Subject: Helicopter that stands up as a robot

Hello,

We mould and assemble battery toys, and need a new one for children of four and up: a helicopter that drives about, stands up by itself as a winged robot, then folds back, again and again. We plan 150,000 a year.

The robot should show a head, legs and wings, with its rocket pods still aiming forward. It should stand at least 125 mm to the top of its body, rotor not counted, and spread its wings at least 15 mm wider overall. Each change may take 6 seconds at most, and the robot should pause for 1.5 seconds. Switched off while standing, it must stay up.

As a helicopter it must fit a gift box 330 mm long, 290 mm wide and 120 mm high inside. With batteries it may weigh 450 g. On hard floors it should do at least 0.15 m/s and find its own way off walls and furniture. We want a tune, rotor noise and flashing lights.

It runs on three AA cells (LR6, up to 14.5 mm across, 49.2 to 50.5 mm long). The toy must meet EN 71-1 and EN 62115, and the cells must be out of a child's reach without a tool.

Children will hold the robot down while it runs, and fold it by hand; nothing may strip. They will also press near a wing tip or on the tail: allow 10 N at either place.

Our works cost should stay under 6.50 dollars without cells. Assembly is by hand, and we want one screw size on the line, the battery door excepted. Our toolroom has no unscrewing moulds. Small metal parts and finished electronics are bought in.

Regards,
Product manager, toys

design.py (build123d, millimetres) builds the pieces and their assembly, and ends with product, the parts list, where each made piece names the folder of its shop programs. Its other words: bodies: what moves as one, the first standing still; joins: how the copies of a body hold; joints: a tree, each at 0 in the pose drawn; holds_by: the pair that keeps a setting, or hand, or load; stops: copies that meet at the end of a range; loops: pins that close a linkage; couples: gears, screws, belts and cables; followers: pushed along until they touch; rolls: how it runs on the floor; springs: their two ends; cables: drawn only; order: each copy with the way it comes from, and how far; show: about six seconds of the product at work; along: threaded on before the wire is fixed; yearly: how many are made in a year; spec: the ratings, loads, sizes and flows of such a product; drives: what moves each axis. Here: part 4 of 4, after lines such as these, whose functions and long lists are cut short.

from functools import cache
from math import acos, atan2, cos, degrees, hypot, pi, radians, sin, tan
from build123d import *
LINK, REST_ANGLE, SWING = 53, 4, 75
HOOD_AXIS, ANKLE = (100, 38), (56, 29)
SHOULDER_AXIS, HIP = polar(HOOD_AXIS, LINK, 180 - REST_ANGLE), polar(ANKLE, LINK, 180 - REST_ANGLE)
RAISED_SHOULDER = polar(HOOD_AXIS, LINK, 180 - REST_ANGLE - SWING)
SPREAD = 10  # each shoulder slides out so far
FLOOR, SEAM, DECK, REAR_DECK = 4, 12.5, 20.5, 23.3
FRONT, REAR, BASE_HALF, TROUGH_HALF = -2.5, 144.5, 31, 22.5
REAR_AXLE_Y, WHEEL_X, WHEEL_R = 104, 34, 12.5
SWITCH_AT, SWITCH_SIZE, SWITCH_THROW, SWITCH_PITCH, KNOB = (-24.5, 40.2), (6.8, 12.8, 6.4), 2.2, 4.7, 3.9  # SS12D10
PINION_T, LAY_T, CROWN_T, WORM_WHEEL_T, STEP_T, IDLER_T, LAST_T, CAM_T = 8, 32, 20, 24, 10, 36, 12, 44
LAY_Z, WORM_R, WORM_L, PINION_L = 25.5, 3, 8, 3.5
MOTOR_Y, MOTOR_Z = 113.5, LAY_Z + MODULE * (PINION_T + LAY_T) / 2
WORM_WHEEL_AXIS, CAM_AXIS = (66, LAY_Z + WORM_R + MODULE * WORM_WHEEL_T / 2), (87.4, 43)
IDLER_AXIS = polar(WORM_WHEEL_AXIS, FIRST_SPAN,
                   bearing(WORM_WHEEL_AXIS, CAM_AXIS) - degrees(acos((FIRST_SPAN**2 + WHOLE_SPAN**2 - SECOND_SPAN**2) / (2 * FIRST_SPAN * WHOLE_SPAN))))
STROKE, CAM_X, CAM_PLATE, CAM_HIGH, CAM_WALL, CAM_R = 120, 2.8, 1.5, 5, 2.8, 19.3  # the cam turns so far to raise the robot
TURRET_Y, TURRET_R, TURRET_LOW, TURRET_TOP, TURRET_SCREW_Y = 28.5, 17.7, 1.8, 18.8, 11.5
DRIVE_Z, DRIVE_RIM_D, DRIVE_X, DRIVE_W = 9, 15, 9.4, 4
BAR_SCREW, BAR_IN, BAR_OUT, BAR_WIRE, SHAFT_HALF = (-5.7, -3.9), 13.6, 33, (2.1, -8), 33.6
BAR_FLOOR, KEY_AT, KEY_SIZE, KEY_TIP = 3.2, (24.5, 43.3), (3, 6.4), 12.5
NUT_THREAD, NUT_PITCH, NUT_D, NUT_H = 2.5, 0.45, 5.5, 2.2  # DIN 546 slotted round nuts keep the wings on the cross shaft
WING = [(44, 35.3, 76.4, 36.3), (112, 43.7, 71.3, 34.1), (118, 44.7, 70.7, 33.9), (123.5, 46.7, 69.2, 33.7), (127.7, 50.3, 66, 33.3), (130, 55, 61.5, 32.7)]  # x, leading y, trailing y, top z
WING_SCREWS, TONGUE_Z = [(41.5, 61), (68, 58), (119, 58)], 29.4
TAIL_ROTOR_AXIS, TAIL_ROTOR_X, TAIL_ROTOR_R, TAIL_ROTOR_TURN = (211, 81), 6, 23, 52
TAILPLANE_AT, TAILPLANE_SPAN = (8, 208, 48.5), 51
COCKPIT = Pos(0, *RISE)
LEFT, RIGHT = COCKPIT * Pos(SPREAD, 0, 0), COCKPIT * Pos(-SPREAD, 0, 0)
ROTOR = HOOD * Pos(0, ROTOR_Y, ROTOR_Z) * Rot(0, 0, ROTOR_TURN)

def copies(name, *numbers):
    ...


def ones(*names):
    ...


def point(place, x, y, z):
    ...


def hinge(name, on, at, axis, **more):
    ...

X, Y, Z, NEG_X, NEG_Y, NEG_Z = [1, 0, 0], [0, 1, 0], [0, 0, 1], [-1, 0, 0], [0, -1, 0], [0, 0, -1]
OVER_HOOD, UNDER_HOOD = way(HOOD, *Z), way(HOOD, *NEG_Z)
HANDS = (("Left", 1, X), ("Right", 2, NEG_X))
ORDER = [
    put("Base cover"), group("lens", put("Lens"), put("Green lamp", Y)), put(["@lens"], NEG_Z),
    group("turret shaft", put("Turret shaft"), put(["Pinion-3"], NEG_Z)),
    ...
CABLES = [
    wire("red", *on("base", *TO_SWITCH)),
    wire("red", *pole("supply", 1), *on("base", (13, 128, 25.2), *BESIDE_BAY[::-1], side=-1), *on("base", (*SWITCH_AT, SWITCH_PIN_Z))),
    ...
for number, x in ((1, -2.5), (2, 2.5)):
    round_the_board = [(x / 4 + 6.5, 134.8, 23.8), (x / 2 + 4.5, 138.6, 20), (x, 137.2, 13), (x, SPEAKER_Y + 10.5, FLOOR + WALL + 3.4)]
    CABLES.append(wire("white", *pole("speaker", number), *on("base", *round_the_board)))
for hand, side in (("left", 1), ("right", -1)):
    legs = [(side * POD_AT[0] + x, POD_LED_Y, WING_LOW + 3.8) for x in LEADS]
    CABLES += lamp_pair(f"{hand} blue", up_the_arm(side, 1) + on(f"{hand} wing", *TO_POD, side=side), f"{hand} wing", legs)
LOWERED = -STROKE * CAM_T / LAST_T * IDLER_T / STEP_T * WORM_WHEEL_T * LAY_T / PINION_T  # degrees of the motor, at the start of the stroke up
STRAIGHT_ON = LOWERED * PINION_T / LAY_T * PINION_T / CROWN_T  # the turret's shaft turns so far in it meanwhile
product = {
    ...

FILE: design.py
    "joints": [
        {"name": "switch", "type": "slide", "on": "base", "moves": "switch", "at": [*SWITCH_AT, FLOOR], "axis": Y, "range": [0, SWITCH_THROW],
         "holds_by": ones("Switch", "Switch knob")},
        hinge("lift cam", "base", (0, *CAM_AXIS), X),
        hinge("idler", "base", (0, *IDLER_AXIS), X),
        hinge("worm wheel", "base", (0, *WORM_WHEEL_AXIS), X),
        hinge("lay shaft", "base", (0, WORM_WHEEL_AXIS[0], LAY_Z), Y),
        hinge("motor", "base", (0, MOTOR_Y, MOTOR_Z), Y),
        hinge("turret shaft", "base", (0, TURRET_Y, LAY_Z), Z),
        hinge("turret", "turret shaft", (0, TURRET_Y, TURRET_TOP), Z),
        hinge("drive wheels", "turret", (0, TURRET_Y, DRIVE_Z), X),
        *[hinge(f"{hand.lower()} wheel", "base", (out[0] * BASE_HALF, REAR_AXLE_Y, SEAM), X) for hand, _, out in HANDS],
        hinge("hood", "base", (0, *HOOD_AXIS), X, range=[0, SWING]),
        hinge("cockpit", "hood", (0, *RAISED_SHOULDER), X, range=[-SWING, 0]),
        hinge("legs", "base", (0, *ANKLE), X, range=[0, SWING]),
        *[{"name": f"{hand.lower()} wing", "type": "slide", "on": "cockpit", "moves": f"{hand.lower()} wing", "at": [out[0] * BAR_OUT, *RAISED_SHOULDER],
           "axis": out, "range": [-SPREAD, 0]} for hand, _, out in HANDS],
        # The rotor is free in both forms, but on the robot it swings only 59 degrees between two blades' meetings with the boom
        hinge("rotor", "hood", point(ROTOR, 0, 0, 0), OVER_HOOD, after={"motor": LOWERED}),
        hinge("tail rotor", "base", (TAIL_ROTOR_X, *TAIL_ROTOR_AXIS), X),
    ],
    "stops": [*[{"joint": "switch", "at": at, "between": ones("Switch knob", "Switch")} for at in (0, SWITCH_THROW)],
              {"joint": "hood", "at": 0, "between": ones("Hood", "Base cover")}, {"joint": "hood", "at": SWING, "between": ones("Left shoulder", "Base cover")}],
    "loops": [{"between": ["legs", "cockpit"], "at": point(COCKPIT, 0, *HIP), "axis": X}],
    "couples": [
        {"follows": "lay shaft", "drive": "motor", "ratio": -PINION_T / LAY_T, "between": ones("Lay gear", "Pinion")},
        {"follows": "worm wheel", "drive": "lay shaft", "ratio": -1 / WORM_WHEEL_T, "between": ones("Worm wheel", "Worm")},
        {"follows": "idler", "drive": "worm wheel", "ratio": -STEP_T / IDLER_T, "between": ones("Idler gear", "Worm wheel")},
        {"follows": "lift cam", "drive": "idler", "ratio": -LAST_T / CAM_T, "between": ones("Lift cam", "Idler gear")},
        # The cam turns on one way for ever: a stroke down, a dwell, a stroke up and a dwell. Only the stroke up is listed
        {"follows": "hood", "drive": "lift cam", "ratio": -SWING / STROKE, "between": ones("Follower pin", "Lift cam")},
        {"follows": "turret shaft", "drive": "lay shaft", "ratio": PINION_T / CROWN_T, "between": ["Crown gear-1", "Pinion-2"]},
        # The shaft drives both wheels and turret, as in a differential, and the floor decides their shares; here the turret's turn is given
        {"follows": "drive wheels", "drive": "turret", "ratio": PINION_T / CROWN_T, "between": ["Crown gear-2", "Pinion-3"]},
    ],
    "followers": [{"joint": f"{hand.lower()} wing", "between": ones(f"{hand} slider", f"{hand} arm"), "toward": -1} for hand, _, _ in HANDS],
    "springs": [{"copy": f"Shoulder spring-{n}", "from": ["cockpit", [out[0] * (SHAFT_HALF - NUT_H), *RAISED_SHOULDER]],
                 "to": [f"{hand.lower()} wing", [out[0] * (BAR_IN + BAR_FLOOR + SPREAD), *RAISED_SHOULDER]]} for hand, n, out in HANDS],
    "drives": [{"joint": "motor", "by": ones("Motor", "Motor shaft"), "rated": 0.001, "peak": 0.0022, "speed": 38000}],  # on the 3.7 V that reach it
    "rolls": {"along": NEG_Y, "wheels": [["left wheel", "Rear wheel-1"], ["right wheel", "Rear wheel-2"], ["drive wheels", *copies("Tyre", 1, 2)]],
              "driven_by": "drive wheels"},
    # One rail: 4.5 V from three AA cells, 0.6 A running and 1 A at most, through the slide switch (the only stop), a resettable fuse and a polarity diode.
    # Motor: 0.4 A, straight from the rail, socket J2; its own cut-out opens when it stalls. Speaker: transistor Q1, socket J3.
    # Four lamps: an output of the voice chip U1 and a resistor each, sockets J4 to J7. There is no brake, encoder, sensor or fan.
    # The seven keyed plugs, the spare length that lets the pan be laid aside, and the hot melt that relieves each wire on the ABS shells are not drawn
    "cables": CABLES,
    "order": ORDER,
    "show": [
        {"move": {"switch": SWITCH_THROW}, "light": True, "seconds": 0.5},
        {"move": {"motor": LOWERED, "turret": STRAIGHT_ON}, "seconds": 2.3},
        {"move": {"rotor": 720, "tail rotor": 1080, "turret": STRAIGHT_ON + 360}, "seconds": 1.3},
        {"move": {"motor": 0, "turret": 0}, "seconds": 2.3},
    ],
    "spec": {
        "grams": 370,
        "volts": 4.5,
        "loads": [  # a child's hand
            {"on": "Left wing-1", "newtons": 10, "way": NEG_Z, "at": point(LEFT, *WING_SCREWS[2], WING[2][3])},
            {"on": "Left tail-1", "newtons": 10, "way": NEG_Z, "at": [2, TAILPLANE_AT[1], TAILPLANE_AT[2]]},
        ],
    },
}
